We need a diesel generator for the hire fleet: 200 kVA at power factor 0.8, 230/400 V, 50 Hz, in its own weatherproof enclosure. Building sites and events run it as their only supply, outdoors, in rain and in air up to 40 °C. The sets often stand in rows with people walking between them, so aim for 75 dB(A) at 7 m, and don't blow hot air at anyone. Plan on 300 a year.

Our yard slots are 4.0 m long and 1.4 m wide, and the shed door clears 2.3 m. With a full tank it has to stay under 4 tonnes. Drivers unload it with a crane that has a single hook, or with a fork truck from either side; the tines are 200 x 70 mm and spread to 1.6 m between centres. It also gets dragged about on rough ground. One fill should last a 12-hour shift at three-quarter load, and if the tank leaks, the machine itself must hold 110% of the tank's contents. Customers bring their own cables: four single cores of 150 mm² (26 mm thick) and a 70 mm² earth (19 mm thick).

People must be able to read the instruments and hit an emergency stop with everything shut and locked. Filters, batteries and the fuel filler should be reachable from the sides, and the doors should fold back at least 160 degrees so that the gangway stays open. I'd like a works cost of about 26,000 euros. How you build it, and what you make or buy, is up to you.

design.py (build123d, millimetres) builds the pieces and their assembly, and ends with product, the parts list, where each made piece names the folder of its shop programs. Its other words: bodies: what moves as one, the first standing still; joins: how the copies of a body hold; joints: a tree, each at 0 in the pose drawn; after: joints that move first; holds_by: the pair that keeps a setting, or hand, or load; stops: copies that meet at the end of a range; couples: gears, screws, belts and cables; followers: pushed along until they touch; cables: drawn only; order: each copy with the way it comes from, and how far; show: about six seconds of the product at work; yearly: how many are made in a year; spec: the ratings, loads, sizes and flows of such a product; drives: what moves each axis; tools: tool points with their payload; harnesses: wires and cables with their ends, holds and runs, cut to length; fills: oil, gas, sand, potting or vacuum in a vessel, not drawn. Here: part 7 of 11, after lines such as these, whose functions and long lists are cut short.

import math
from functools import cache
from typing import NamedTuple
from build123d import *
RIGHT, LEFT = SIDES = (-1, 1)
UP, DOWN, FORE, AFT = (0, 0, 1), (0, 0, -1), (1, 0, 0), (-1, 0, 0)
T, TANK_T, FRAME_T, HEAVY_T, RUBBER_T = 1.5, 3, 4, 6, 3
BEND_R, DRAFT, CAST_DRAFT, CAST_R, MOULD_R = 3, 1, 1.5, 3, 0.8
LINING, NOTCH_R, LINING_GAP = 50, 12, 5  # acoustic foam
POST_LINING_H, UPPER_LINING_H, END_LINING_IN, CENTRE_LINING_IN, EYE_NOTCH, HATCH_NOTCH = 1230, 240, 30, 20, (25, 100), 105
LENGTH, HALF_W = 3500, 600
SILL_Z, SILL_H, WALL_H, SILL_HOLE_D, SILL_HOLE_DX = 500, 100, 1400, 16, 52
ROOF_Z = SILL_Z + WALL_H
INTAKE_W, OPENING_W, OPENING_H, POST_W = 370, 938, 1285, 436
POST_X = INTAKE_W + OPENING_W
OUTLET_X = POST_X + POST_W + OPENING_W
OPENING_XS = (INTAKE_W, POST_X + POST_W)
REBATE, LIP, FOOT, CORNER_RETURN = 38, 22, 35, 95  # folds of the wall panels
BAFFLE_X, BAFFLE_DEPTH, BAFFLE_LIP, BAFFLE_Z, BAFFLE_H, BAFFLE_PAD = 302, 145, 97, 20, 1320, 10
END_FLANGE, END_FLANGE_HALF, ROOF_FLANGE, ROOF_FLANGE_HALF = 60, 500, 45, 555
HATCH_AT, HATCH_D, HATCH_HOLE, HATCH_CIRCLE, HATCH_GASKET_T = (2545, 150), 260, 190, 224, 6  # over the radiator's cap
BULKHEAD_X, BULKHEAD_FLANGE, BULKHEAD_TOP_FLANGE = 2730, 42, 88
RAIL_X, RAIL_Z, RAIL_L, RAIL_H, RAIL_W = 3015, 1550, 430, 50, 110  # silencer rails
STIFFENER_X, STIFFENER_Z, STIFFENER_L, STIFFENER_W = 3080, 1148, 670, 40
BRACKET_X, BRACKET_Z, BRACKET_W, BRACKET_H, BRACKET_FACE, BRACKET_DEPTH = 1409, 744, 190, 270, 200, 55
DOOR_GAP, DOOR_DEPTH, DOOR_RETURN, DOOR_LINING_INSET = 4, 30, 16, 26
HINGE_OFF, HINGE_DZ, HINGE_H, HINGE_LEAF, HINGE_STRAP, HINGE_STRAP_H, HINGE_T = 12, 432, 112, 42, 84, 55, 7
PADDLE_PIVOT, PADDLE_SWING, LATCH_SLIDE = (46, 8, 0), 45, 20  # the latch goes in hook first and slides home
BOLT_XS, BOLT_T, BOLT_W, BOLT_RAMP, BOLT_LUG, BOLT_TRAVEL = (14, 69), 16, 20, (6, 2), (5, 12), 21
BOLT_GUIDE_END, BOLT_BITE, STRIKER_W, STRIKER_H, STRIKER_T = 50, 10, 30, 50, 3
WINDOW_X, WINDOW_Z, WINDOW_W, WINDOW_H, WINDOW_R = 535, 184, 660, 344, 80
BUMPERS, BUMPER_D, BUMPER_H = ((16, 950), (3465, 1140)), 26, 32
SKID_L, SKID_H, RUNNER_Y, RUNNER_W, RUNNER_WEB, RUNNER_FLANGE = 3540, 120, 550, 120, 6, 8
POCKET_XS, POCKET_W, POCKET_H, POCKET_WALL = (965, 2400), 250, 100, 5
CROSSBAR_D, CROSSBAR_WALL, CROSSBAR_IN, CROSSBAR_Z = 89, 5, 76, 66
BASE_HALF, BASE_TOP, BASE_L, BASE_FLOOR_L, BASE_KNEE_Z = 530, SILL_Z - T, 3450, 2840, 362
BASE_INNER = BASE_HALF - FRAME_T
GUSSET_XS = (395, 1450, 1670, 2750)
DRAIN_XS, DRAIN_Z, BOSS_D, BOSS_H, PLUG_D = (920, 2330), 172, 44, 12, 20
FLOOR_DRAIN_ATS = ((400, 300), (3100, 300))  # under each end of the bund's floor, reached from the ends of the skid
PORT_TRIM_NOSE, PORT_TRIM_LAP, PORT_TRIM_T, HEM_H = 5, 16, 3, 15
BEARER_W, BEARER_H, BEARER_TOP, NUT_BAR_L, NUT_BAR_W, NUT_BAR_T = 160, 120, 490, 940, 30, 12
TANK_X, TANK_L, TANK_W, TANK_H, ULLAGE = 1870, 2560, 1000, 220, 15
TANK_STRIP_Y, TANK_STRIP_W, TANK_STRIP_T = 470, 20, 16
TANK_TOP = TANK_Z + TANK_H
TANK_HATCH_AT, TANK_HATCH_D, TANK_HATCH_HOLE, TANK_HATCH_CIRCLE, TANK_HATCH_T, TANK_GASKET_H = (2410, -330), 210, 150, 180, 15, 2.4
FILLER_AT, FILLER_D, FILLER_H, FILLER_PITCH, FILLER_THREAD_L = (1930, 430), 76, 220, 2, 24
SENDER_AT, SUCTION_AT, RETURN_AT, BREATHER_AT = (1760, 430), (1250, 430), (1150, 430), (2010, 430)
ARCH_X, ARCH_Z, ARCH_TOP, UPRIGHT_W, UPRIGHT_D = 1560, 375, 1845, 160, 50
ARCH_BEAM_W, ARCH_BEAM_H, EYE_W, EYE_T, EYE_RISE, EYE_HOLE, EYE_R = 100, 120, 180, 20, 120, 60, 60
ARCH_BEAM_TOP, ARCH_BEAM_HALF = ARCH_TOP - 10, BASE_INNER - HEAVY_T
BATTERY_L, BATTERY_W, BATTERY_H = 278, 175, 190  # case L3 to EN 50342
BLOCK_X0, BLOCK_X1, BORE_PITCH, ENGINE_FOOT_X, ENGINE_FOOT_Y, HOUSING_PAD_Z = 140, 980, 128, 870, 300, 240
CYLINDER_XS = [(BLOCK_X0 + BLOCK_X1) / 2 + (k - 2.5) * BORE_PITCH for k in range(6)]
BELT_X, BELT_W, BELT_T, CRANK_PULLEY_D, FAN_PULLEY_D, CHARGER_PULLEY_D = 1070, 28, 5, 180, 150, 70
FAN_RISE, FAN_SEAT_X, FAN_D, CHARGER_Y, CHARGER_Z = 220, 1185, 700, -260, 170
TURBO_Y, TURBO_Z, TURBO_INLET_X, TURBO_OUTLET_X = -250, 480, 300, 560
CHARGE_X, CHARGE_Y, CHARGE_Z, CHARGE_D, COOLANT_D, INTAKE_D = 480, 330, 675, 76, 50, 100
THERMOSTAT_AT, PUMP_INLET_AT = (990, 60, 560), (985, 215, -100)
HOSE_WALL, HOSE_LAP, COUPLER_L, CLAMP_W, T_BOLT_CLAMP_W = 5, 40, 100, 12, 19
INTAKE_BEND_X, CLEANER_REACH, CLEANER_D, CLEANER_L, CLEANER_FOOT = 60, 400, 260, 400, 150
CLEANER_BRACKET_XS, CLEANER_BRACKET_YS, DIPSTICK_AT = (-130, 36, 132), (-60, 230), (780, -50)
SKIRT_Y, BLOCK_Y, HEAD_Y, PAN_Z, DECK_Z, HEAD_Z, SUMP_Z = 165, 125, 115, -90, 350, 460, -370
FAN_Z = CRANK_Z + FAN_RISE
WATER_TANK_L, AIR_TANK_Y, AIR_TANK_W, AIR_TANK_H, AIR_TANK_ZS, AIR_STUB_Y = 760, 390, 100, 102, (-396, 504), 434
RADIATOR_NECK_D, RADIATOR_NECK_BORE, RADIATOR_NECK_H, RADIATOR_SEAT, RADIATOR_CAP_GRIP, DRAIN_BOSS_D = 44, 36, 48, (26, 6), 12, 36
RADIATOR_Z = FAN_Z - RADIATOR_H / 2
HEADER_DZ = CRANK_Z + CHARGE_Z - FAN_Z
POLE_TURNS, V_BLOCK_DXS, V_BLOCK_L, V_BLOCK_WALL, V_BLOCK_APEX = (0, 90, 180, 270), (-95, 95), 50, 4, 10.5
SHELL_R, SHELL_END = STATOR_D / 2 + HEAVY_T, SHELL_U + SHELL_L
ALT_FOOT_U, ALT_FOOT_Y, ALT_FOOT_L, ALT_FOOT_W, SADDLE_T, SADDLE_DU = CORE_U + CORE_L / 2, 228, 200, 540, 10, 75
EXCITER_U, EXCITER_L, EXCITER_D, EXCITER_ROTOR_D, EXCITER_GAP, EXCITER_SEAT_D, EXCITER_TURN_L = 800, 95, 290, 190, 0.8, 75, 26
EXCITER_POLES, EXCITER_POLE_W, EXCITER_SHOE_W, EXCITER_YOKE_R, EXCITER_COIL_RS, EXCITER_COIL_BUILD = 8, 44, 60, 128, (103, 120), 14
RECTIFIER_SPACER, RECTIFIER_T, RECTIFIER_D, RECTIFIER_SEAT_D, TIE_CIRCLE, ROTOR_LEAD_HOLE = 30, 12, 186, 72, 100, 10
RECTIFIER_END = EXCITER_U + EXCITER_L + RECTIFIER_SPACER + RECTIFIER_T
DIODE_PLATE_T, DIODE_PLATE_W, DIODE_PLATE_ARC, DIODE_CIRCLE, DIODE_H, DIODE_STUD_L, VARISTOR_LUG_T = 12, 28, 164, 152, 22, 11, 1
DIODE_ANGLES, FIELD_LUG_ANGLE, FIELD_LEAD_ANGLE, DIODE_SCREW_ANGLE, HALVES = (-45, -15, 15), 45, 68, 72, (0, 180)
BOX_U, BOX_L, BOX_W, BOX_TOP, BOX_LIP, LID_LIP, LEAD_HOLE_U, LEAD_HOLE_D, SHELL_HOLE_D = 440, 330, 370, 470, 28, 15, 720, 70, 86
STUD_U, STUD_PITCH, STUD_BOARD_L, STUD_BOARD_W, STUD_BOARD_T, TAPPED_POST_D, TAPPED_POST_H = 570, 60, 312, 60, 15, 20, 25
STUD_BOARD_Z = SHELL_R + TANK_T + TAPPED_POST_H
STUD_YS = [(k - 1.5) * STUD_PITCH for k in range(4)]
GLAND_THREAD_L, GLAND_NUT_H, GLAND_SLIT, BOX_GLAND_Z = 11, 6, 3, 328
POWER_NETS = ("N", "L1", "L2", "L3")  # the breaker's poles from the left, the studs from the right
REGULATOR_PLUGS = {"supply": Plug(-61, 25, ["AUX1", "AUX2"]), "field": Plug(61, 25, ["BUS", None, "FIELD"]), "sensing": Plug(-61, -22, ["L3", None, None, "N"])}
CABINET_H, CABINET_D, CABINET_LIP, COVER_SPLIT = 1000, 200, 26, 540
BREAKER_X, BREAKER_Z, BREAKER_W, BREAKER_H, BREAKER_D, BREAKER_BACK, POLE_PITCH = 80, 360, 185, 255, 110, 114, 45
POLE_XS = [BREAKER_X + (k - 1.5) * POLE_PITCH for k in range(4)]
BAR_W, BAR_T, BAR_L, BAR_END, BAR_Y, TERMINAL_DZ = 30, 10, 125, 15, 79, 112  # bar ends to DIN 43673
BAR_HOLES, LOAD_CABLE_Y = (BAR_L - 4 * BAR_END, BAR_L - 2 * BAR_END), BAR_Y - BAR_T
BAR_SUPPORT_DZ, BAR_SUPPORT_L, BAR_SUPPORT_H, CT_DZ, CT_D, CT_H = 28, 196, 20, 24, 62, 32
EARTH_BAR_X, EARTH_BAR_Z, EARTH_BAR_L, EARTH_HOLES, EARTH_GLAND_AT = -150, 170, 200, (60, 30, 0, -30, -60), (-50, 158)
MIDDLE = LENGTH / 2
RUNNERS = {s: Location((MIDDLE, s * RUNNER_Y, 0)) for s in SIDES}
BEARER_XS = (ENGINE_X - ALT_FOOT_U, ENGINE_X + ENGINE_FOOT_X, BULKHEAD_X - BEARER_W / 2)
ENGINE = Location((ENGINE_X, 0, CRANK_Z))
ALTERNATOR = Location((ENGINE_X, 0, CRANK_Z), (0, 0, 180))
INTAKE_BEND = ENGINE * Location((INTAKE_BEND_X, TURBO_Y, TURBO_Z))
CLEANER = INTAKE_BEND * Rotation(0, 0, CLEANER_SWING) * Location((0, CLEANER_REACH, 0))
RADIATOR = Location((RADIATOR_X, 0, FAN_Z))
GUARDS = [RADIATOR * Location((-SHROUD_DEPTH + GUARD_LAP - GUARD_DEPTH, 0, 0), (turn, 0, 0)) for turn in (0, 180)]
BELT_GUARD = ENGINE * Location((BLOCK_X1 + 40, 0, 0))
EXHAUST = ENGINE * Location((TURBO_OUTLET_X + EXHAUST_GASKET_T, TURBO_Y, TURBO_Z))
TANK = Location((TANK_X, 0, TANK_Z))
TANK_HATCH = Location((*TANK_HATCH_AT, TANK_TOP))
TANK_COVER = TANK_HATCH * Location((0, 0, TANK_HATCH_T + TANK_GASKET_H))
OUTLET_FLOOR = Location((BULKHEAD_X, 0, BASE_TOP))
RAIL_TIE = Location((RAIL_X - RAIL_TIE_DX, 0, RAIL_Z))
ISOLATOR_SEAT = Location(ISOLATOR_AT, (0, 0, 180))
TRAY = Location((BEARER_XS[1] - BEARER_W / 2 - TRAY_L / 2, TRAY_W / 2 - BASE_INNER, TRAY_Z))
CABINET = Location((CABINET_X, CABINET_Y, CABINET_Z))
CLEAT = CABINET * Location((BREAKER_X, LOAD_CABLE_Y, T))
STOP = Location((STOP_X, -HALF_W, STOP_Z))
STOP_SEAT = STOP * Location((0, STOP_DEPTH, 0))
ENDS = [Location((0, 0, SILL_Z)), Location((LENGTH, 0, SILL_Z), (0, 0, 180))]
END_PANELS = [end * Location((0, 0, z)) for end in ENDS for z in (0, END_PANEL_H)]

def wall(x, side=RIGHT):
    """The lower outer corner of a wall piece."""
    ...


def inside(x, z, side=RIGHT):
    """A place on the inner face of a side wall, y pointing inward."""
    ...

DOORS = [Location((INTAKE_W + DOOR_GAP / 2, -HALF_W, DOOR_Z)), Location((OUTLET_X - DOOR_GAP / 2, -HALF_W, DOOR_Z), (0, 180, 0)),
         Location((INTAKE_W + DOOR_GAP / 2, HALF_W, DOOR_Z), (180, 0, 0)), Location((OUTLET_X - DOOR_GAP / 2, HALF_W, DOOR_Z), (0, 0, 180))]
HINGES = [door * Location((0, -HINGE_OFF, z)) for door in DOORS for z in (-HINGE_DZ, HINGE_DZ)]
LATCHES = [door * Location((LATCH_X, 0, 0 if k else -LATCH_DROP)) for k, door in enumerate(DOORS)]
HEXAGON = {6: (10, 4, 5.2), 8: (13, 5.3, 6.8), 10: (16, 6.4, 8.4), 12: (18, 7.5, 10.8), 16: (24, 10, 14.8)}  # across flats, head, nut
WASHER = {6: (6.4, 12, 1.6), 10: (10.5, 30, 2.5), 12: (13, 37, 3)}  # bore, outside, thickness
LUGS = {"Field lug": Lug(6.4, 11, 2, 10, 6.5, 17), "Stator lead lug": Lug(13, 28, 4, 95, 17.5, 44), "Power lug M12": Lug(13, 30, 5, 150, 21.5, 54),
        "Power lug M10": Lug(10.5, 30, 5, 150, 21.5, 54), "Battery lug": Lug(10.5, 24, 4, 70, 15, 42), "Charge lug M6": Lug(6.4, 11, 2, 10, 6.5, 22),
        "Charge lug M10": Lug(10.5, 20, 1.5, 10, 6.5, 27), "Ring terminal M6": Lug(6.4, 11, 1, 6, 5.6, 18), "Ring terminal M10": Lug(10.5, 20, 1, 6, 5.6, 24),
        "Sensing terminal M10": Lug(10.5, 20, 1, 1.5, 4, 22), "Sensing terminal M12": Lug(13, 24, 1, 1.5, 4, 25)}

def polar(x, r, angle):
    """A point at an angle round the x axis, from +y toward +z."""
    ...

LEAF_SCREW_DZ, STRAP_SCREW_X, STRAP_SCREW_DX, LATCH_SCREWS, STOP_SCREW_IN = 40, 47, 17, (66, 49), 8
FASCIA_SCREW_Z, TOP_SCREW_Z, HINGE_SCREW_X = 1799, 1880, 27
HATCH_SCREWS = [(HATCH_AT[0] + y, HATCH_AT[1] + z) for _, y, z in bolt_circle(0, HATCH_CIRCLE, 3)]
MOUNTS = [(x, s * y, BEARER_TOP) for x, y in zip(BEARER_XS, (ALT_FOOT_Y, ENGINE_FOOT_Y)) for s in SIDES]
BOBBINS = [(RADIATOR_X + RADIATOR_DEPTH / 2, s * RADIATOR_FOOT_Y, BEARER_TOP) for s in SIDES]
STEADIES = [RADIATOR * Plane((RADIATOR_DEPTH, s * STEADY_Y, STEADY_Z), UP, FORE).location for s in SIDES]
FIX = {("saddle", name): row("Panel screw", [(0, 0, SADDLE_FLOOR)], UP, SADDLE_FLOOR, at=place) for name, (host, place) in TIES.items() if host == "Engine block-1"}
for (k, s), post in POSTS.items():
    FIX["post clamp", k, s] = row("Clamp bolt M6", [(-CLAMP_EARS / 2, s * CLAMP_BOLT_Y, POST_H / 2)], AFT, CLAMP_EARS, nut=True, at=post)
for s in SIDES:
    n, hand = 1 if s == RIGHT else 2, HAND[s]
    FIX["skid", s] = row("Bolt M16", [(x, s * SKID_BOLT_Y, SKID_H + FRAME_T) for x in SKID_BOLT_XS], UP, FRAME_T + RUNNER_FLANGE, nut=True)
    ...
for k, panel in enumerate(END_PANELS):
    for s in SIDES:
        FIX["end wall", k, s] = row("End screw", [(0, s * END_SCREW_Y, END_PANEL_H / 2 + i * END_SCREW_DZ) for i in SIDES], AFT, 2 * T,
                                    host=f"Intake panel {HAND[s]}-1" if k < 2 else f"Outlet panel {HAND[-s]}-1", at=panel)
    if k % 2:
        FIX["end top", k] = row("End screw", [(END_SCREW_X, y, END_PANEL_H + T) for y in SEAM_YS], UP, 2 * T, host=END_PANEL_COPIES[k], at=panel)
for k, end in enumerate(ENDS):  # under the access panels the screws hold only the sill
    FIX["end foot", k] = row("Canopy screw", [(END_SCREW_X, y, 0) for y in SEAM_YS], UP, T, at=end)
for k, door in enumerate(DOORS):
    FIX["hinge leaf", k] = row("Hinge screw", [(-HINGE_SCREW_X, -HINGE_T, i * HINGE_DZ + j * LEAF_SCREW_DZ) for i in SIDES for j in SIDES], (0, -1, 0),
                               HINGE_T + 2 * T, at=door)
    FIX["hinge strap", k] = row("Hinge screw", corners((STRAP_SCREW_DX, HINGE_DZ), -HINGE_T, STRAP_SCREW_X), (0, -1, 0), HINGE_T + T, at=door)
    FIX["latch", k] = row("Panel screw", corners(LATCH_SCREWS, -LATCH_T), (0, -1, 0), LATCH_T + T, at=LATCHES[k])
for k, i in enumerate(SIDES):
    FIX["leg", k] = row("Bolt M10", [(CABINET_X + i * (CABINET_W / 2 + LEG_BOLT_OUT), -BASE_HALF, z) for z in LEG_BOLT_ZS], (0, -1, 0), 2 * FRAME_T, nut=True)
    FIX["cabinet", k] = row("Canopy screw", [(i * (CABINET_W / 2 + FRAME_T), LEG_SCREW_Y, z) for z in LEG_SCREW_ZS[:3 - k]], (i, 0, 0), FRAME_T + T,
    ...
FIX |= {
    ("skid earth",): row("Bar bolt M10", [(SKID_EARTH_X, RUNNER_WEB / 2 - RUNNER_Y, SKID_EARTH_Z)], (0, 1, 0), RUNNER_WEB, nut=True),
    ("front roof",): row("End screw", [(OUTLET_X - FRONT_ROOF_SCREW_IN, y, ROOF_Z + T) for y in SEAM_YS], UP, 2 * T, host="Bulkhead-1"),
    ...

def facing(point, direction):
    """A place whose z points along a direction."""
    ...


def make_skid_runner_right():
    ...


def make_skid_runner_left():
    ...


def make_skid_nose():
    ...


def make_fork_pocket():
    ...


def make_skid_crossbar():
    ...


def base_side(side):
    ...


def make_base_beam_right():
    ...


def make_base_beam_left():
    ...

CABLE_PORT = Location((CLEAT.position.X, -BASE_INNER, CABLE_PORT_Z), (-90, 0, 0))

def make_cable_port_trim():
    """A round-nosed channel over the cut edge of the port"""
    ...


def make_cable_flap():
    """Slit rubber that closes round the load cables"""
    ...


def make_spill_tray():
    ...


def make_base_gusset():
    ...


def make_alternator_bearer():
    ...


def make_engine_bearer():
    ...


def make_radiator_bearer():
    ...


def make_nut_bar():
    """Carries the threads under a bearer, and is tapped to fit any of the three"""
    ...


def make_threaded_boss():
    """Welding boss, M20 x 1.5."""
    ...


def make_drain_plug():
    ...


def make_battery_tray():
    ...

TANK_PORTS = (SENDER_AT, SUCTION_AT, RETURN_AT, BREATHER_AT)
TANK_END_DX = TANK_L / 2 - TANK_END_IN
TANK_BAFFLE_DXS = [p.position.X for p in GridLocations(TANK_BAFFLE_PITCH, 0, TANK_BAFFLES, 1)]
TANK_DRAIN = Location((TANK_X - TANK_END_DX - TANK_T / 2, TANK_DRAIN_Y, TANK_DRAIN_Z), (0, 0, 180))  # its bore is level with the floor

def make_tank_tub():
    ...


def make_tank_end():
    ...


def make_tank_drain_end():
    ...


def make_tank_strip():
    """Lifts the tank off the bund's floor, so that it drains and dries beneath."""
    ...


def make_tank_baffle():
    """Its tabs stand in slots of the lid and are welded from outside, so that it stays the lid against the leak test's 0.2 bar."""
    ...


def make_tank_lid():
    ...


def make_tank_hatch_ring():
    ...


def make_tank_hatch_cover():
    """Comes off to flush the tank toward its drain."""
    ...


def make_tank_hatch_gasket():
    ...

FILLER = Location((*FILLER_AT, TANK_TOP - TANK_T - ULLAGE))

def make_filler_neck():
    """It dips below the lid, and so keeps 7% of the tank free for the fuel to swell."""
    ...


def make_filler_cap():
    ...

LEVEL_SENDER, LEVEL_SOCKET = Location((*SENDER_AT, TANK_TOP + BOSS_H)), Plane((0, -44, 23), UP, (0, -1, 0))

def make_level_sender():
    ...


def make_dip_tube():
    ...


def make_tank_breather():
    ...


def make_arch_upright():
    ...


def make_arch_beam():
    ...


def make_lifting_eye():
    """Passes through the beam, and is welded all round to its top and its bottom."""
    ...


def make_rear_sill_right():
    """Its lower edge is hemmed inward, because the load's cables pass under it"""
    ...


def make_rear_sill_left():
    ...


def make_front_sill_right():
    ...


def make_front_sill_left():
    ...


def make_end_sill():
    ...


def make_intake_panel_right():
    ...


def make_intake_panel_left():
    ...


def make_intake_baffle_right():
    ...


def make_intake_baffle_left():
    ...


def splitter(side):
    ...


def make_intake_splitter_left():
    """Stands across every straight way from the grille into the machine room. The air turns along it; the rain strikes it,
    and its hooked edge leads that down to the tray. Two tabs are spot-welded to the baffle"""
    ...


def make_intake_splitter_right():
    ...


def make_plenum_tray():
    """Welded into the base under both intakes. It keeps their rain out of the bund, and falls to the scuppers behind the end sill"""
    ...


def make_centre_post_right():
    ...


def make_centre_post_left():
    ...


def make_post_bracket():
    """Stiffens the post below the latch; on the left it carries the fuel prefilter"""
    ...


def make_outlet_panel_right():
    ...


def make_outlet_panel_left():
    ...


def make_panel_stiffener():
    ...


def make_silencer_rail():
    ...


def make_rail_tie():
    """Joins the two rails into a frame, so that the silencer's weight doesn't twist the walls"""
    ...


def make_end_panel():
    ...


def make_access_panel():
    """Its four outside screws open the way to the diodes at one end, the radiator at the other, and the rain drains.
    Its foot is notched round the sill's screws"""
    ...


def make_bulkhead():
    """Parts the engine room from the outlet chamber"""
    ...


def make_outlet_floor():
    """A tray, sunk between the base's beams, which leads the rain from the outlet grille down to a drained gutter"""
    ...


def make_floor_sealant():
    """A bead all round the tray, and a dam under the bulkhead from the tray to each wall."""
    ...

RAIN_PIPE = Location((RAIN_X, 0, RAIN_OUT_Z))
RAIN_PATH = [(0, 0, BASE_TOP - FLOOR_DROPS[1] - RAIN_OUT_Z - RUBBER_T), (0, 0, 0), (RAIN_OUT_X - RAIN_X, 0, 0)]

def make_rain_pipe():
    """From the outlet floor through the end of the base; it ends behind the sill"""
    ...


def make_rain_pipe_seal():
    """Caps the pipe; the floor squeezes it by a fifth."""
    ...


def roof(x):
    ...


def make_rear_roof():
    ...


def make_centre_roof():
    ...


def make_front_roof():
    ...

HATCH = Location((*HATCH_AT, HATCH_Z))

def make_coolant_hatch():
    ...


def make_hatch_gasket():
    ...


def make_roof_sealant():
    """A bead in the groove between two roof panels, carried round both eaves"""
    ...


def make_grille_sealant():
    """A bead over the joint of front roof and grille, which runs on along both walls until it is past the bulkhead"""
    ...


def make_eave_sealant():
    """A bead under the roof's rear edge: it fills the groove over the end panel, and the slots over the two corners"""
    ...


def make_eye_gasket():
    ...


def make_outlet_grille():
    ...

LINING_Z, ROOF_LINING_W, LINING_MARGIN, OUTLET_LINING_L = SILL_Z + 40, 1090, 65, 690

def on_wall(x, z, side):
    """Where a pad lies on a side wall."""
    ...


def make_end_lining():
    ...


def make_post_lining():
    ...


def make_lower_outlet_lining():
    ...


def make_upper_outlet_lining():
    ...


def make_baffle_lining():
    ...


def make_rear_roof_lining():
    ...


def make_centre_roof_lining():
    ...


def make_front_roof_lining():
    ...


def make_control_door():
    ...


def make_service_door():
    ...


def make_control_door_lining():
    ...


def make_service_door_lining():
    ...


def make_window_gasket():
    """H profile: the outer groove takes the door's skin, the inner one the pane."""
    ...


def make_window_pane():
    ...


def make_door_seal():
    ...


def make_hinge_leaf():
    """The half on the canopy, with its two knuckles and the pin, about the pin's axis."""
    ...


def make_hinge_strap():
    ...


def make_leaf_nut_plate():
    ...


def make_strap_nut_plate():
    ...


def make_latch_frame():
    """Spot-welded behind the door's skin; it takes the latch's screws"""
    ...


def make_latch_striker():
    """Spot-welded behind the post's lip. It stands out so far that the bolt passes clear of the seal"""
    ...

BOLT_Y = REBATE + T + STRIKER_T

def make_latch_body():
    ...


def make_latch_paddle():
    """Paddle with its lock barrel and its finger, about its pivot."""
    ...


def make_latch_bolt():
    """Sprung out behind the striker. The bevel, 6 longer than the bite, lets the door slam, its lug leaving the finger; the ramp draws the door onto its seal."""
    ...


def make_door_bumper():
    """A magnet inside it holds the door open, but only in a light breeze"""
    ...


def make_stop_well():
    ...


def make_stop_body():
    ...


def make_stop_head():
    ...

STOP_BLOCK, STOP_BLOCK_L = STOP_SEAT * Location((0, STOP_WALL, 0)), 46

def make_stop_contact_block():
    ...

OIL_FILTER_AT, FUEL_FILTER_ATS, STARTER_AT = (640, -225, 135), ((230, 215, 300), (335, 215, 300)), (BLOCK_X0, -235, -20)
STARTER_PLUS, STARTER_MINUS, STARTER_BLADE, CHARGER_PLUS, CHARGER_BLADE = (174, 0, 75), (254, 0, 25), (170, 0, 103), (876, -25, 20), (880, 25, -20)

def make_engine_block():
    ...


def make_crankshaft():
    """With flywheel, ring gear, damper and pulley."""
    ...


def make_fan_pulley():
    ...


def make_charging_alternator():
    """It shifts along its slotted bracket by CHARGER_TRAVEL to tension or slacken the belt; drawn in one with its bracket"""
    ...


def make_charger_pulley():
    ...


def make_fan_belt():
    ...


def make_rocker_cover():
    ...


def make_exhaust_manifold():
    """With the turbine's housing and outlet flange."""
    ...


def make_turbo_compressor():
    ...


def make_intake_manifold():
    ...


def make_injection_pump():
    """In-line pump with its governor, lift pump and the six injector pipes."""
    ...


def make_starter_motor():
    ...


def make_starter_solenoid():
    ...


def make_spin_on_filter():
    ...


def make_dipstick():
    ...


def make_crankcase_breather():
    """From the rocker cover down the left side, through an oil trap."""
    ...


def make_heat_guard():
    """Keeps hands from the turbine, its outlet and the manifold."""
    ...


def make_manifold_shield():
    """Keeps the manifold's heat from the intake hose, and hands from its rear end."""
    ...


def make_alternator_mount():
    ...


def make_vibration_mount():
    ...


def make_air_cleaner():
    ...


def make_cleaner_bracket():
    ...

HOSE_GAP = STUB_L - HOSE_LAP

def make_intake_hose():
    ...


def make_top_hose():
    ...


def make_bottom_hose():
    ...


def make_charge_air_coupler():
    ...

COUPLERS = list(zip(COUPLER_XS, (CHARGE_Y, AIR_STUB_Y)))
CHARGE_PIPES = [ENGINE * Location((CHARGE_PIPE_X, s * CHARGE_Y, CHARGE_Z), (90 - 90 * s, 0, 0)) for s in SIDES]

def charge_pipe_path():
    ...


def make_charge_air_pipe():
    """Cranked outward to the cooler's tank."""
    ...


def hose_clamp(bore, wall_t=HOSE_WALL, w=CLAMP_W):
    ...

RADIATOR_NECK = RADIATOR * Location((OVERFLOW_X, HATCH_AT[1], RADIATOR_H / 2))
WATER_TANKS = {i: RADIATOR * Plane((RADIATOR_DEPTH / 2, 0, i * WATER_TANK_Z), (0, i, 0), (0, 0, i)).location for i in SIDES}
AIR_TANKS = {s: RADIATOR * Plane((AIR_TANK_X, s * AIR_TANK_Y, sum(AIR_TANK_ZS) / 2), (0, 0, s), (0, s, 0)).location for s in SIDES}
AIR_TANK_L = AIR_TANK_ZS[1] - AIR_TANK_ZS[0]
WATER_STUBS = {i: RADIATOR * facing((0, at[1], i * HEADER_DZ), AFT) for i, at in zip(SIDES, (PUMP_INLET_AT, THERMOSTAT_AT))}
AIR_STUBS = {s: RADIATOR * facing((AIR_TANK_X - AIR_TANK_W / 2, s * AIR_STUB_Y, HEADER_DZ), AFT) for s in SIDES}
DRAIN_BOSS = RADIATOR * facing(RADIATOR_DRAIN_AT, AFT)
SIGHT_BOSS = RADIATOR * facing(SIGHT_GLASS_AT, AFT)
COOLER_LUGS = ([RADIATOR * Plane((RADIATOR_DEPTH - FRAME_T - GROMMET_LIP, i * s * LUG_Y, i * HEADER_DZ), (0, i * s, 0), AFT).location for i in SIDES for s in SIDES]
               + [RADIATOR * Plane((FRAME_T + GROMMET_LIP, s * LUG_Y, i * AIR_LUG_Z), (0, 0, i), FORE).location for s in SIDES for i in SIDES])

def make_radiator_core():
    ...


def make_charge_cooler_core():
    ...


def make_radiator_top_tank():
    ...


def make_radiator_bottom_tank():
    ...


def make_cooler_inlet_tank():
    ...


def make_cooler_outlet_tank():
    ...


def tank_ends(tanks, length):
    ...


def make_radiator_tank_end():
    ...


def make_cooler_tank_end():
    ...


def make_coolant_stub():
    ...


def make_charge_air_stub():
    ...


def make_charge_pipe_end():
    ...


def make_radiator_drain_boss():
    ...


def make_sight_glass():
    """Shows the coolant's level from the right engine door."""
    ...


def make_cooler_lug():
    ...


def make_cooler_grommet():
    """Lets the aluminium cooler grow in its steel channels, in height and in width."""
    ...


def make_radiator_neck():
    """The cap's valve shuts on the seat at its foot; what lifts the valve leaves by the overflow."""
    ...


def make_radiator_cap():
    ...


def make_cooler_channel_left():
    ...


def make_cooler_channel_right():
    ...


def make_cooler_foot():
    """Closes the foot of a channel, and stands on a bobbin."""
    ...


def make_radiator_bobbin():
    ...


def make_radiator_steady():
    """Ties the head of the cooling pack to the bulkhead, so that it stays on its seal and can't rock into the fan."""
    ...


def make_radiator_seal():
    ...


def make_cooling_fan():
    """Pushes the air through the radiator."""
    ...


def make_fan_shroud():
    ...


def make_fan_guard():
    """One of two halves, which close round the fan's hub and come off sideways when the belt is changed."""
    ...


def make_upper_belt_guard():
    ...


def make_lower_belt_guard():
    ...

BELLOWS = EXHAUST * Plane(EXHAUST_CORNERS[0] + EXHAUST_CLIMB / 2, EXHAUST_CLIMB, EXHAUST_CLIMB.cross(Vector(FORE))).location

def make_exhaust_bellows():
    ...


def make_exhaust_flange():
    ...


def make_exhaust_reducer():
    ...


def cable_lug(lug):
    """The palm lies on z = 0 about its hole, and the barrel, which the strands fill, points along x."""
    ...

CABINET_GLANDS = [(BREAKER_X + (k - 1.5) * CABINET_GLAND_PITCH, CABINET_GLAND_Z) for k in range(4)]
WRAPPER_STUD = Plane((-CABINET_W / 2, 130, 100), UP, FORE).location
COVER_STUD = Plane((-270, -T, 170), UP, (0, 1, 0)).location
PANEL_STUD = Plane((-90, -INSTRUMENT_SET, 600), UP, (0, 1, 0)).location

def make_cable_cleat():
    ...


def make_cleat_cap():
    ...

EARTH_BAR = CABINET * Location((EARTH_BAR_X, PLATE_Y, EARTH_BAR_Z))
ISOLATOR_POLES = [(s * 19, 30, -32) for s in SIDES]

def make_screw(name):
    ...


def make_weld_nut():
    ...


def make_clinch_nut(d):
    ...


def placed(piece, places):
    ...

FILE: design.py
def row_places(name):
    return [place for r in FIX.values() for field in ("screw", "nut", "washer") if getattr(r, field) == name for place in r.places(field)]


def fasteners(name, piece):
    """All copies of a screw, nut, washer or lug: those of the rows, then those of the terminals."""
    return placed(piece, row_places(name) + [place for terminal in TERMINALS.values() for layer, place in terminal.layers() if layer == name])


def lugs(name):
    return fasteners(name, cable_lug(LUGS[name]))


def screws(name):
    return fasteners(name, make_screw(name))


def both_sides(x, y, z):
    """A place on the right, and the same turned round onto the left."""
    return [Location((x, -y, z)), Location((x, y, z), (0, 0, 180))]


def on_axis(u, turn=0):
    return ALTERNATOR * Location((u, 0, 0), (turn, 0, 0))


OUTWARD = {RIGHT: (0, -1, 0), LEFT: (0, 1, 0)}
CLAMP_IN = HOSE_GAP + HOSE_LAP / 2  # a hose clamp's distance from the root of its stub
BOX_GLANDS = [ALTERNATOR * facing((BOX_U, y, BOX_GLAND_Z), AFT) for y in STUD_YS]
BACK_GLANDS = [CABINET * facing((x, CABINET_D, z), (0, 1, 0)) for x, z in CABINET_GLANDS]
DRAINS = [facing((x, -BASE_HALF, DRAIN_Z), OUTWARD[RIGHT]) for x in DRAIN_XS]
FLOOR_DRAINS = [facing((*at, SKID_H), DOWN) for at in FLOOR_DRAIN_ATS]
TRANSFORMERS = [CABINET * Location((x, BAR_Y, BREAKER_Z + TERMINAL_DZ + CT_DZ)) for x in POLE_XS[1:]]
BATTERY_TOP = FRAME_T + BATTERY_H
POLES = [on_axis(ALT_FOOT_U, turn) for turn in POLE_TURNS]

EXCITER_COILS = [on_axis(EXCITER_U + EXCITER_L / 2, k * 360 / EXCITER_POLES) for k in range(EXCITER_POLES)]
V_BLOCKS = [pole * Location((dx, 0, 0)) for dx in V_BLOCK_DXS for pole in POLES]
DIODE_PLATES = [on_axis(RECTIFIER_END, turn) for turn in HALVES]
DIODES = [plate * Rotation(a, 0, 0) * facing((DIODE_PLATE_T, DIODE_CIRCLE / 2, 0), FORE) for plate in DIODE_PLATES for a in DIODE_ANGLES]
FIELD_LUG_AT = Vector(polar(DIODE_PLATE_T, DIODE_CIRCLE / 2, FIELD_LUG_ANGLE))
FIELD_LUGS = [plate * Plane(FIELD_LUG_AT, Vector(polar(DIODE_PLATE_T, TIE_CIRCLE / 2, FIELD_LEAD_ANGLE)) - FIELD_LUG_AT, FORE).location for plate in DIODE_PLATES]
STATOR_LEADS = [(LEAD_HOLE_U + du, y) for du, y in ((9, -20), (-12, -9), (-12, 9), (9, 20))]  # where they rise through the grommet
STUD_SEAT_Z = STUD_BOARD_Z + STUD_BOARD_T + WASHER[12][2] + HEXAGON[12][2]
EARTH_POSTS = [Location((BEARER_XS[0] - 30, -400, BEARER_TOP)), on_axis(660, -45) * Plane((0, SHELL_R, 0), FORE, (0, 1, 0)).location]
STARTER, CHARGER = ENGINE * Location(STARTER_AT), ENGINE * Location((0, CHARGER_Y, CHARGER_Z))


class Terminal(NamedTuple):
    """Lugs under a nut or bolt with its conical washer: the copy and place that they lie on, and each lug's piece and the angle at which its cable leaves."""
    on: str
    seat: Location
    top: str
    lugs: list = []

    def layers(self):
        d, z, found = int(self.top.rpartition("M")[2]), 0, []
        for name, angle in self.lugs:
            found.append((name, self.seat * Location((0, 0, z), (0, 0, angle))))
            z += LUGS[name].t
        return [*found, (self.top, self.seat * Location((0, 0, z + WASHER[d][2])))]


def terminals():
    def seat(frame, at, along, out):
        return frame * Plane(at, along, out).location

    found, front, back, heavy, ring = {}, OUTWARD[RIGHT], OUTWARD[LEFT], "Battery lug", "Ring terminal M10"
    for k, (net, y, (u, lead_y)) in enumerate(zip(POWER_NETS[::-1], STUD_YS, STATOR_LEADS)):
        sensing = [("Sensing terminal M12", math.copysign(90, y))] * (net in REGULATOR_PLUGS["sensing"].nets)
        found[f"stud {net}"] = Terminal(f"Terminal stud M12-{k + 1}", seat(ALTERNATOR, (STUD_U, y, STUD_SEAT_Z), FORE, UP), "Terminal nut M12",
                                        [("Stator lead lug", math.degrees(math.atan2(lead_y - y, u - STUD_U))), ("Power lug M12", 180), *sensing])
    for name, k, dz, power, sensing in [*((f"bar {net}", k, BAR_HOLES[1], ("Power lug M10", 0), [("Sensing terminal M10", 0)]) for k, net in enumerate(POWER_NETS)),
                                        ("link", 0, BAR_HOLES[0], (heavy, 90), [])]:
        bar, z = f"Busbar-{k + 5}", BREAKER_Z + TERMINAL_DZ + dz
        found[name] = Terminal(bar, seat(CABINET, (POLE_XS[k], BAR_Y, z), UP, front), "Bar bolt M10", [power])
        found[f"{name} back"] = Terminal(bar, seat(CABINET, (POLE_XS[k], BAR_Y + BAR_T, z), UP, back), "Terminal nut M10", sensing)
    for k, net in enumerate(POWER_NETS):  # these wait for the lugs of the load's cables
        z = BREAKER_Z - TERMINAL_DZ - BAR_HOLES[1]
        found[f"load {net}"] = Terminal(f"Busbar-{k + 1}", seat(CABINET, (POLE_XS[k], BAR_Y, z), UP, front), "Bar bolt M10")
        found[f"load {net} back"] = Terminal(f"Busbar-{k + 1}", seat(CABINET, (POLE_XS[k], BAR_Y + BAR_T, z), UP, back), "Terminal nut M10")
    for name, z, lug in zip(("link", "panel", "cabinet", "base"), EARTH_HOLES, ((heavy, 30), (ring, 180), (ring, 180), (heavy, 0))):
        found[f"earth for {name}"] = Terminal("Earth bar-1", seat(EARTH_BAR, (0, -BAR_T, z), FORE, front), "Earth bolt M10", [lug])
    found["earth for load"] = Terminal("Earth bar-1", seat(EARTH_BAR, (0, -BAR_T, EARTH_HOLES[-1]), FORE, front), "Earth bolt M10")
    for name, at, i in zip(("isolator in", "isolator out"), ISOLATOR_POLES, SIDES):
        found[name] = Terminal("Battery isolator-1", seat(ISOLATOR_SEAT, at, (i, 0, 0), DOWN), "Terminal bolt M10", [(heavy, 0)])
    for k, (name, place, angles) in enumerate((("cabinet", WRAPPER_STUD, (0, 70)), ("panel", PANEL_STUD, (0,)), ("cover", COVER_STUD, (0,)))):
        found[name] = Terminal(f"Earth stud-{k + 1}", CABINET * place * Location((0, 0, T)), "Terminal nut M6", [("Ring terminal M6", angle) for angle in angles])
    return found | {
        "base": Terminal("Tapped post-5", seat(EARTH_POSTS[0], (0, 0, TAPPED_POST_H), FORE, UP), "Terminal bolt M10", [(heavy, 25), (heavy, 180)]),
        "stator": Terminal("Tapped post-6", seat(EARTH_POSTS[1], (0, 0, TAPPED_POST_H), FORE, UP), "Terminal bolt M10", [(heavy, 0)]),
        "starter plus": Terminal("Starter solenoid-1", seat(STARTER, STARTER_PLUS, front, FORE), "Terminal nut M10", [(heavy, 0), ("Charge lug M10", 180)]),
        "starter minus": Terminal("Starter motor-1", seat(STARTER, STARTER_MINUS, DOWN, FORE), "Terminal bolt M10", [(heavy, -30), (ring, 180)]),
        "charger": Terminal("Charging alternator-1", seat(CHARGER, CHARGER_PLUS, UP, AFT), "Terminal nut M6", [("Charge lug M6", 80)])}


TERMINALS = terminals()


def tie_mount(host):
    """Ties are screwed to the engine, and stuck to sheet."""
    return "Tie saddle" if host == "Engine block-1" else "Tie base"


if __name__ == "__main__":
    assembly = Compound(children=[
        RUNNERS[RIGHT] * make_skid_runner_right(),  # Skid runner right-1
        RUNNERS[LEFT] * make_skid_runner_left(),  # Skid runner left-1
        *placed(make_skid_nose(), [Location((MIDDLE + i * SKID_L / 2, s * RUNNER_Y, 0), (0, 0, 90 + 90 * i)) for i in SIDES for s in SIDES]),  # Skid nose
        *placed(make_fork_pocket(), [Location((x, 0, RUNNER_FLANGE + POCKET_H / 2)) for x in POCKET_XS]),  # Fork pocket
        *placed(make_skid_crossbar(), [Location((MIDDLE + i * (SKID_L / 2 - CROSSBAR_IN), 0, CROSSBAR_Z)) for i in SIDES]),  # Skid crossbar
        base_side(RIGHT) * make_base_beam_right(),  # Base beam right-1
        base_side(LEFT) * make_base_beam_left(),  # Base beam left-1
        Location((MIDDLE, 0, SKID_H)) * make_spill_tray(),  # Spill tray-1
        *placed(make_base_gusset(), [both_sides(x, BASE_HALF, SKID_H + FRAME_T)[k] for k in (0, 1) for x in GUSSET_XS]),  # Base gusset
        Location((BEARER_XS[0], 0, BEARER_TOP)) * make_alternator_bearer(),  # Alternator bearer-1
        Location((BEARER_XS[1], 0, BEARER_TOP)) * make_engine_bearer(),  # Engine bearer-1
        Location((BEARER_XS[2], 0, BEARER_TOP)) * make_radiator_bearer(),  # Radiator bearer-1
        *placed(make_nut_bar(), [Location((x, 0, BEARER_TOP - HEAVY_T)) for x in (*BEARER_XS[:2], BOBBINS[0][0])]),  # Nut bar
        TRAY * make_battery_tray(),  # Battery tray-1
        *placed(make_threaded_boss(), DRAINS + [Location((*at, TANK_TOP)) for at in TANK_PORTS] + [facing(TANK_DRAIN.position, AFT)] + FLOOR_DRAINS),  # Threaded boss
        *placed(make_drain_plug(), [drain * Location((0, 0, BOSS_H)) for drain in DRAINS + FLOOR_DRAINS]),  # Drain plug
        CABLE_PORT * make_cable_port_trim(),  # Cable port trim-1
        CABLE_PORT * Location((0, 0, PORT_TRIM_T)) * make_cable_flap(),  # Cable flap-1
        CLEAT * Location((0, 0, -T - RUBBER_T)) * make_cable_flap(),  # Cable flap-2
        CLEAT * make_cable_cleat(),  # Cable cleat-1
        CLEAT * make_cleat_cap(),  # Cleat cap-1
        TANK * make_tank_tub(),  # Tank tub-1
        *placed(make_tank_strip(), [TANK * Location((0, s * TANK_STRIP_Y, 0)) for s in SIDES]),  # Tank strip
        TANK * Location((TANK_END_DX, 0, 0)) * make_tank_end(),  # Tank end-1
        TANK * Location((-TANK_END_DX, 0, 0)) * make_tank_drain_end(),  # Tank drain end-1
        *placed(make_tank_baffle(), [TANK * Location((x, 0, 0)) for x in TANK_BAFFLE_DXS]),  # Tank baffle
        TANK * Location((0, 0, TANK_H - TANK_T)) * make_tank_lid(),  # Tank lid-1
        TANK_HATCH * make_tank_hatch_ring(),  # Tank hatch ring-1
        TANK_HATCH * Location((0, 0, TANK_HATCH_T)) * make_tank_hatch_gasket(),  # Tank hatch gasket-1
        TANK_COVER * make_tank_hatch_cover(),  # Tank hatch cover-1
        FILLER * make_filler_neck(),  # Filler neck-1
        FILLER * Location((0, 0, FILLER_H)) * make_filler_cap(),  # Filler cap-1
        LEVEL_SENDER * make_level_sender(),  # Level sender-1
        *placed(make_dip_tube(), [Location((*at, TANK_TOP + BOSS_H)) for at in (SUCTION_AT, RETURN_AT)]),  # Dip tube
        Location((*BREATHER_AT, TANK_TOP + BOSS_H)) * make_tank_breather(),  # Tank breather-1
        *placed(make_arch_upright(), both_sides(ARCH_X, BASE_INNER, ARCH_Z)),  # Arch upright
        Location((ARCH_X, 0, ARCH_BEAM_TOP - ARCH_BEAM_H / 2)) * make_arch_beam(),  # Arch beam-1
        Location((ARCH_X, 0, ARCH_BEAM_TOP)) * make_lifting_eye(),  # Lifting eye-1

        wall(0) * make_rear_sill_right(),  # Rear sill right-1
        wall(0) * make_front_sill_right(),  # Front sill right-1
        wall(0, LEFT) * make_rear_sill_left(),  # Rear sill left-1
        wall(0, LEFT) * make_front_sill_left(),  # Front sill left-1
        *placed(make_end_sill(), ENDS),  # End sill
        wall(0) * make_intake_panel_right(),  # Intake panel right-1
        wall(0, LEFT) * make_intake_panel_left(),  # Intake panel left-1
        wall(BAFFLE_X) * make_intake_baffle_right(),  # Intake baffle right-1
        wall(BAFFLE_X, LEFT) * make_intake_baffle_left(),  # Intake baffle left-1
        splitter(RIGHT) * make_intake_splitter_right(),  # Intake splitter right-1
        splitter(LEFT) * make_intake_splitter_left(),  # Intake splitter left-1
        Location((0, 0, BASE_TOP)) * make_plenum_tray(),  # Plenum tray-1
        wall(POST_X) * make_centre_post_right(),  # Centre post right-1
        wall(POST_X, LEFT) * make_centre_post_left(),  # Centre post left-1
        *placed(make_post_bracket(), [inside(BRACKET_X, BRACKET_Z, s) for s in SIDES]),  # Post bracket
        wall(OUTLET_X) * make_outlet_panel_right(),  # Outlet panel right-1
        wall(OUTLET_X, LEFT) * make_outlet_panel_left(),  # Outlet panel left-1
        *placed(make_panel_stiffener(), [inside(STIFFENER_X, STIFFENER_Z, s) for s in SIDES]),  # Panel stiffener
        *placed(make_silencer_rail(), [inside(RAIL_X, RAIL_Z, s) for s in SIDES]),  # Silencer rail
        RAIL_TIE * make_rail_tie(),  # Rail tie-1
        *placed(make_end_panel(), END_PANELS[1::2]),  # End panel
        *placed(make_access_panel(), END_PANELS[::2]),  # Access panel
        Location((BULKHEAD_X, 0, BEARER_TOP)) * make_bulkhead(),  # Bulkhead-1
        OUTLET_FLOOR * make_outlet_floor(),  # Outlet floor-1
        OUTLET_FLOOR * make_floor_sealant(),  # Floor sealant-1
        RAIN_PIPE * make_rain_pipe(),  # Rain pipe-1
        RAIN_PIPE * Location(RAIN_PATH[0]) * make_rain_pipe_seal(),  # Rain pipe seal-1
        roof(0) * make_rear_roof(),  # Rear roof-1
        roof(POST_X) * make_centre_roof(),  # Centre roof-1
        roof(OPENING_XS[1]) * make_front_roof(),  # Front roof-1
        roof(OUTLET_X) * make_outlet_grille(),  # Outlet grille-1
        HATCH * make_coolant_hatch(),  # Coolant hatch-1
        Location((*HATCH_AT, ROOF_Z + T)) * make_hatch_gasket(),  # Hatch gasket-1
        *placed(make_clinch_nut(6), [Location((x, y, ROOF_Z + T)) for x, y in HATCH_SCREWS]),  # Hatch nut
        *placed(make_roof_sealant(), [roof(POST_X), roof(POST_X + POST_W)]),  # Roof sealant
        roof(OUTLET_X) * make_grille_sealant(),  # Grille sealant-1
        roof(0) * make_eave_sealant(),  # Eave sealant-1
        Location((ARCH_X, 0, ROOF_Z + T)) * make_eye_gasket(),  # Eye gasket-1
        *placed(make_end_lining(), [panel * Plane.YZ.location * Location((-END_FLANGE_HALF, END_LINING_IN, T)) for panel in END_PANELS]),  # End lining
        *placed(make_baffle_lining(), [Plane.YZ.location * Location((y, SILL_Z + BAFFLE_Z, BAFFLE_X - BAFFLE_PAD))
                                       for y in (LINING_GAP - HALF_W, HALF_W - BAFFLE_DEPTH + BEND_R)]),  # Baffle lining
        *placed(make_post_lining(), [on_wall(POST_X + LINING_GAP, LINING_Z, s) for s in SIDES]),  # Post lining
        *placed(make_lower_outlet_lining(), [on_wall(BULKHEAD_X + LINING_GAP, LINING_Z, s) for s in SIDES]),  # Lower outlet lining
        *placed(make_upper_outlet_lining(), [on_wall(BULKHEAD_X + LINING_GAP, STIFFENER_Z + STIFFENER_W / 2 + BEND_R, s) for s in SIDES]),  # Upper outlet lining
        Location((LINING_MARGIN, -ROOF_LINING_W / 2, ROOF_Z - LINING)) * make_rear_roof_lining(),  # Rear roof lining-1
        Location((POST_X + CENTRE_LINING_IN, -ROOF_LINING_W / 2, ROOF_Z - LINING)) * make_centre_roof_lining(),  # Centre roof lining-1
        Location((OPENING_XS[1] + LINING_MARGIN, -ROOF_LINING_W / 2, ROOF_Z - LINING)) * make_front_roof_lining(),  # Front roof lining-1

        DOORS[0] * make_control_door(),  # Control door-1
        *placed(make_service_door(), DOORS[1:]),  # Service door
        DOORS[0] * Location((0, T, 0)) * make_control_door_lining(),  # Control door lining-1
        *placed(make_service_door_lining(), [door * Location((0, T, 0)) for door in DOORS[1:]]),  # Service door lining
        DOORS[0] * Location((WINDOW_X, 0, WINDOW_Z)) * make_window_gasket(),  # Window gasket-1
        DOORS[0] * Location((WINDOW_X, 0, WINDOW_Z)) * make_window_pane(),  # Window pane-1
        *placed(make_door_seal(), [door * Location(((OPENING_W - DOOR_GAP) / 2, REBATE, 0)) for door in DOORS]),  # Door seal
        *placed(make_hinge_leaf(), HINGES),  # Hinge leaf
        *placed(make_hinge_strap(), HINGES),  # Hinge strap
        *placed(make_leaf_nut_plate(), [hinge * Location((-HINGE_SCREW_X, HINGE_OFF + 2 * T, 0), (0, 90, 0)) for hinge in HINGES]),  # Leaf nut plate
        *placed(make_strap_nut_plate(), [hinge * Location((STRAP_SCREW_X, HINGE_OFF + T, 0)) for hinge in HINGES]),  # Strap nut plate
        *placed(make_latch_frame(), LATCHES),  # Latch frame
        *placed(make_latch_striker(), [latch * Location((BOLT_XS[1] - BOLT_BITE, REBATE + T, 0)) for latch in LATCHES]),  # Latch striker
        *placed(make_latch_body(), LATCHES),  # Latch body
        *placed(make_latch_paddle(), [latch * Location(PADDLE_PIVOT) for latch in LATCHES]),  # Latch paddle
        *placed(make_latch_bolt(), [latch * Location((0, BOLT_Y, 0)) for latch in LATCHES]),  # Latch bolt
        *placed(make_door_bumper(), [facing((x, s * HALF_W, z), OUTWARD[s]) for s in SIDES for x, z in BUMPERS]),  # Door bumper
        STOP * make_stop_well(),  # Stop well-1
        STOP_SEAT * make_stop_body(),  # Emergency stop body-1
        STOP_SEAT * make_stop_head(),  # Emergency stop button-1
        STOP_BLOCK * make_stop_contact_block(),  # Stop contact block-1

        *placed(make_alternator_mount(), map(Location, MOUNTS[:2])),  # Alternator mount
        *placed(make_vibration_mount(), map(Location, MOUNTS[2:])),  # Vibration mount
        ENGINE * make_engine_block(),  # Engine block-1
        ENGINE * make_crankshaft(),  # Crankshaft-1
        ENGINE * Location((0, 0, FAN_RISE)) * make_fan_pulley(),  # Fan pulley-1
        ENGINE * Location((0, CHARGER_Y, CHARGER_Z)) * make_charging_alternator(),  # Charging alternator-1
        ENGINE * Location((0, CHARGER_Y, CHARGER_Z)) * make_charger_pulley(),  # Charger pulley-1
        ENGINE * Location((BELT_X, 0, 0)) * make_fan_belt(),  # Fan belt-1
        ENGINE * Location(((BLOCK_X0 + BLOCK_X1) / 2, 0, HEAD_Z)) * make_rocker_cover(),  # Rocker cover-1
        ENGINE * make_exhaust_manifold(),  # Exhaust manifold-1
        ENGINE * make_turbo_compressor(),  # Turbo compressor-1
        ENGINE * make_intake_manifold(),  # Intake manifold-1
        ENGINE * make_injection_pump(),  # Injection pump-1
        STARTER * make_starter_motor(),  # Starter motor-1
        STARTER * make_starter_solenoid(),  # Starter solenoid-1
        ENGINE * Location(OIL_FILTER_AT) * make_spin_on_filter(),  # Oil filter-1
        *placed(make_spin_on_filter(), [ENGINE * Location(at) for at in FUEL_FILTER_ATS]),  # Fuel filter
        ENGINE * Location((DIPSTICK_AT[0], SKIRT_Y, DIPSTICK_AT[1])) * make_dipstick(),  # Dipstick-1
        ENGINE * Location((CYLINDER_XS[0], 0, 0)) * make_crankcase_breather(),  # Crankcase breather-1
        ENGINE * make_heat_guard(),  # Heat guard-1
        ENGINE * make_manifold_shield(),  # Manifold shield-1
        ENGINE * Location((0, 0, HOUSING_PAD_Z)) * make_cleaner_bracket(),  # Cleaner bracket-1
        CLEANER * make_air_cleaner(),  # Air cleaner-1
        INTAKE_BEND * make_intake_hose(),  # Intake hose-1
        *placed(hose_clamp(INTAKE_D), [CLEANER * facing((0, -CLEANER_L / 2 - CLAMP_IN, 0), (0, 1, 0)),
                                       ENGINE * facing((TURBO_INLET_X + HOSE_LAP / 2, TURBO_Y, TURBO_Z), FORE)]),  # Intake hose clamp
        ENGINE * Location((*THERMOSTAT_AT[:2], CHARGE_Z)) * make_top_hose(),  # Top hose-1
        ENGINE * Location((*PUMP_INLET_AT[:2], FAN_RISE - HEADER_DZ)) * make_bottom_hose(),  # Bottom hose-1
        *placed(hose_clamp(COOLANT_D), [place for at, i in ((THERMOSTAT_AT, 1), (PUMP_INLET_AT, -1)) for place in (
            ENGINE * Location(at) * Location((0, 0, i * CLAMP_IN)), RADIATOR * Location((-CLAMP_IN, at[1], i * HEADER_DZ), (0, 90, 0)))]),  # Coolant hose clamp
        *placed(make_charge_air_pipe(), CHARGE_PIPES),  # Charge air pipe
        *placed(make_charge_pipe_end(), [tube * facing(charge_pipe_path()[k], out) for k, out in ((0, AFT), (-1, FORE)) for tube in CHARGE_PIPES]),  # Charge pipe end
        *placed(make_charge_air_coupler(), [ENGINE * facing((x, s * y, CHARGE_Z), FORE) for x, y in COUPLERS for s in SIDES]),  # Charge air hose

        *placed(hose_clamp(CHARGE_D, w=T_BOLT_CLAMP_W), [ENGINE * Location((x + dx, s * y, CHARGE_Z), (0, 90, 90))
                                       for x, y in COUPLERS for dx in (HOSE_LAP / 2, COUPLER_L - HOSE_LAP / 2) for s in SIDES]),  # Charge hose clamp
        *placed(make_radiator_bobbin(), [Location(at) for at in BOBBINS]),  # Radiator bobbin
        *placed(make_radiator_steady(), STEADIES),  # Radiator steady
        *placed(make_weld_nut(), [steady * facing((0, 0, -FRAME_T), DOWN) for steady in STEADIES]),  # Weld nut M8
        RADIATOR * make_radiator_core(),  # Radiator core-1
        WATER_TANKS[-1] * make_radiator_bottom_tank(),  # Radiator bottom tank-1
        WATER_TANKS[1] * make_radiator_top_tank(),  # Radiator top tank-1
        *placed(make_radiator_tank_end(), tank_ends(WATER_TANKS, WATER_TANK_L)),  # Radiator tank end
        *placed(make_coolant_stub(), WATER_STUBS.values()),  # Coolant stub
        *placed(make_radiator_drain_boss(), [DRAIN_BOSS, SIGHT_BOSS]),  # Radiator drain boss
        SIGHT_BOSS * Location((0, 0, BOSS_H)) * make_sight_glass(),  # Sight glass-1
        RADIATOR_NECK * make_radiator_neck(),  # Radiator neck-1
        RADIATOR_NECK * Location((0, 0, RADIATOR_NECK_H)) * make_radiator_cap(),  # Radiator cap-1
        RADIATOR * make_charge_cooler_core(),  # Charge cooler core-1
        AIR_TANKS[RIGHT] * make_cooler_inlet_tank(),  # Cooler inlet tank-1
        AIR_TANKS[LEFT] * make_cooler_outlet_tank(),  # Cooler outlet tank-1
        *placed(make_cooler_tank_end(), tank_ends(AIR_TANKS, AIR_TANK_L)),  # Cooler tank end
        *placed(make_charge_air_stub(), AIR_STUBS.values()),  # Charge air stub
        *placed(make_cooler_lug(), COOLER_LUGS),  # Cooler lug
        *placed(make_cooler_grommet(), COOLER_LUGS),  # Cooler grommet
        RADIATOR * make_cooler_channel_right(),  # Cooler channel right-1
        RADIATOR * make_cooler_channel_left(),  # Cooler channel left-1
        *placed(make_cooler_foot(), [Location((x, y, RADIATOR_Z), (0, 0, 90 - 90 * s)) for s, (x, y, _) in zip(SIDES, BOBBINS)]),  # Cooler foot
        Location((BULKHEAD_X - T, 0, FAN_Z)) * make_radiator_seal(),  # Radiator seal-1
        ENGINE * Location((FAN_SEAT_X, 0, FAN_RISE)) * make_cooling_fan(),  # Cooling fan-1
        RADIATOR * make_fan_shroud(),  # Fan shroud-1
        *placed(make_fan_guard(), GUARDS),  # Fan guard
        BELT_GUARD * make_upper_belt_guard(),  # Upper belt guard-1
        BELT_GUARD * make_lower_belt_guard(),  # Lower belt guard-1
        BELLOWS * make_exhaust_bellows(),  # Exhaust bellows-1
        EXHAUST * make_exhaust_flange(),  # Exhaust flange-1
        EXHAUST * make_exhaust_reducer(),  # Exhaust reducer-1
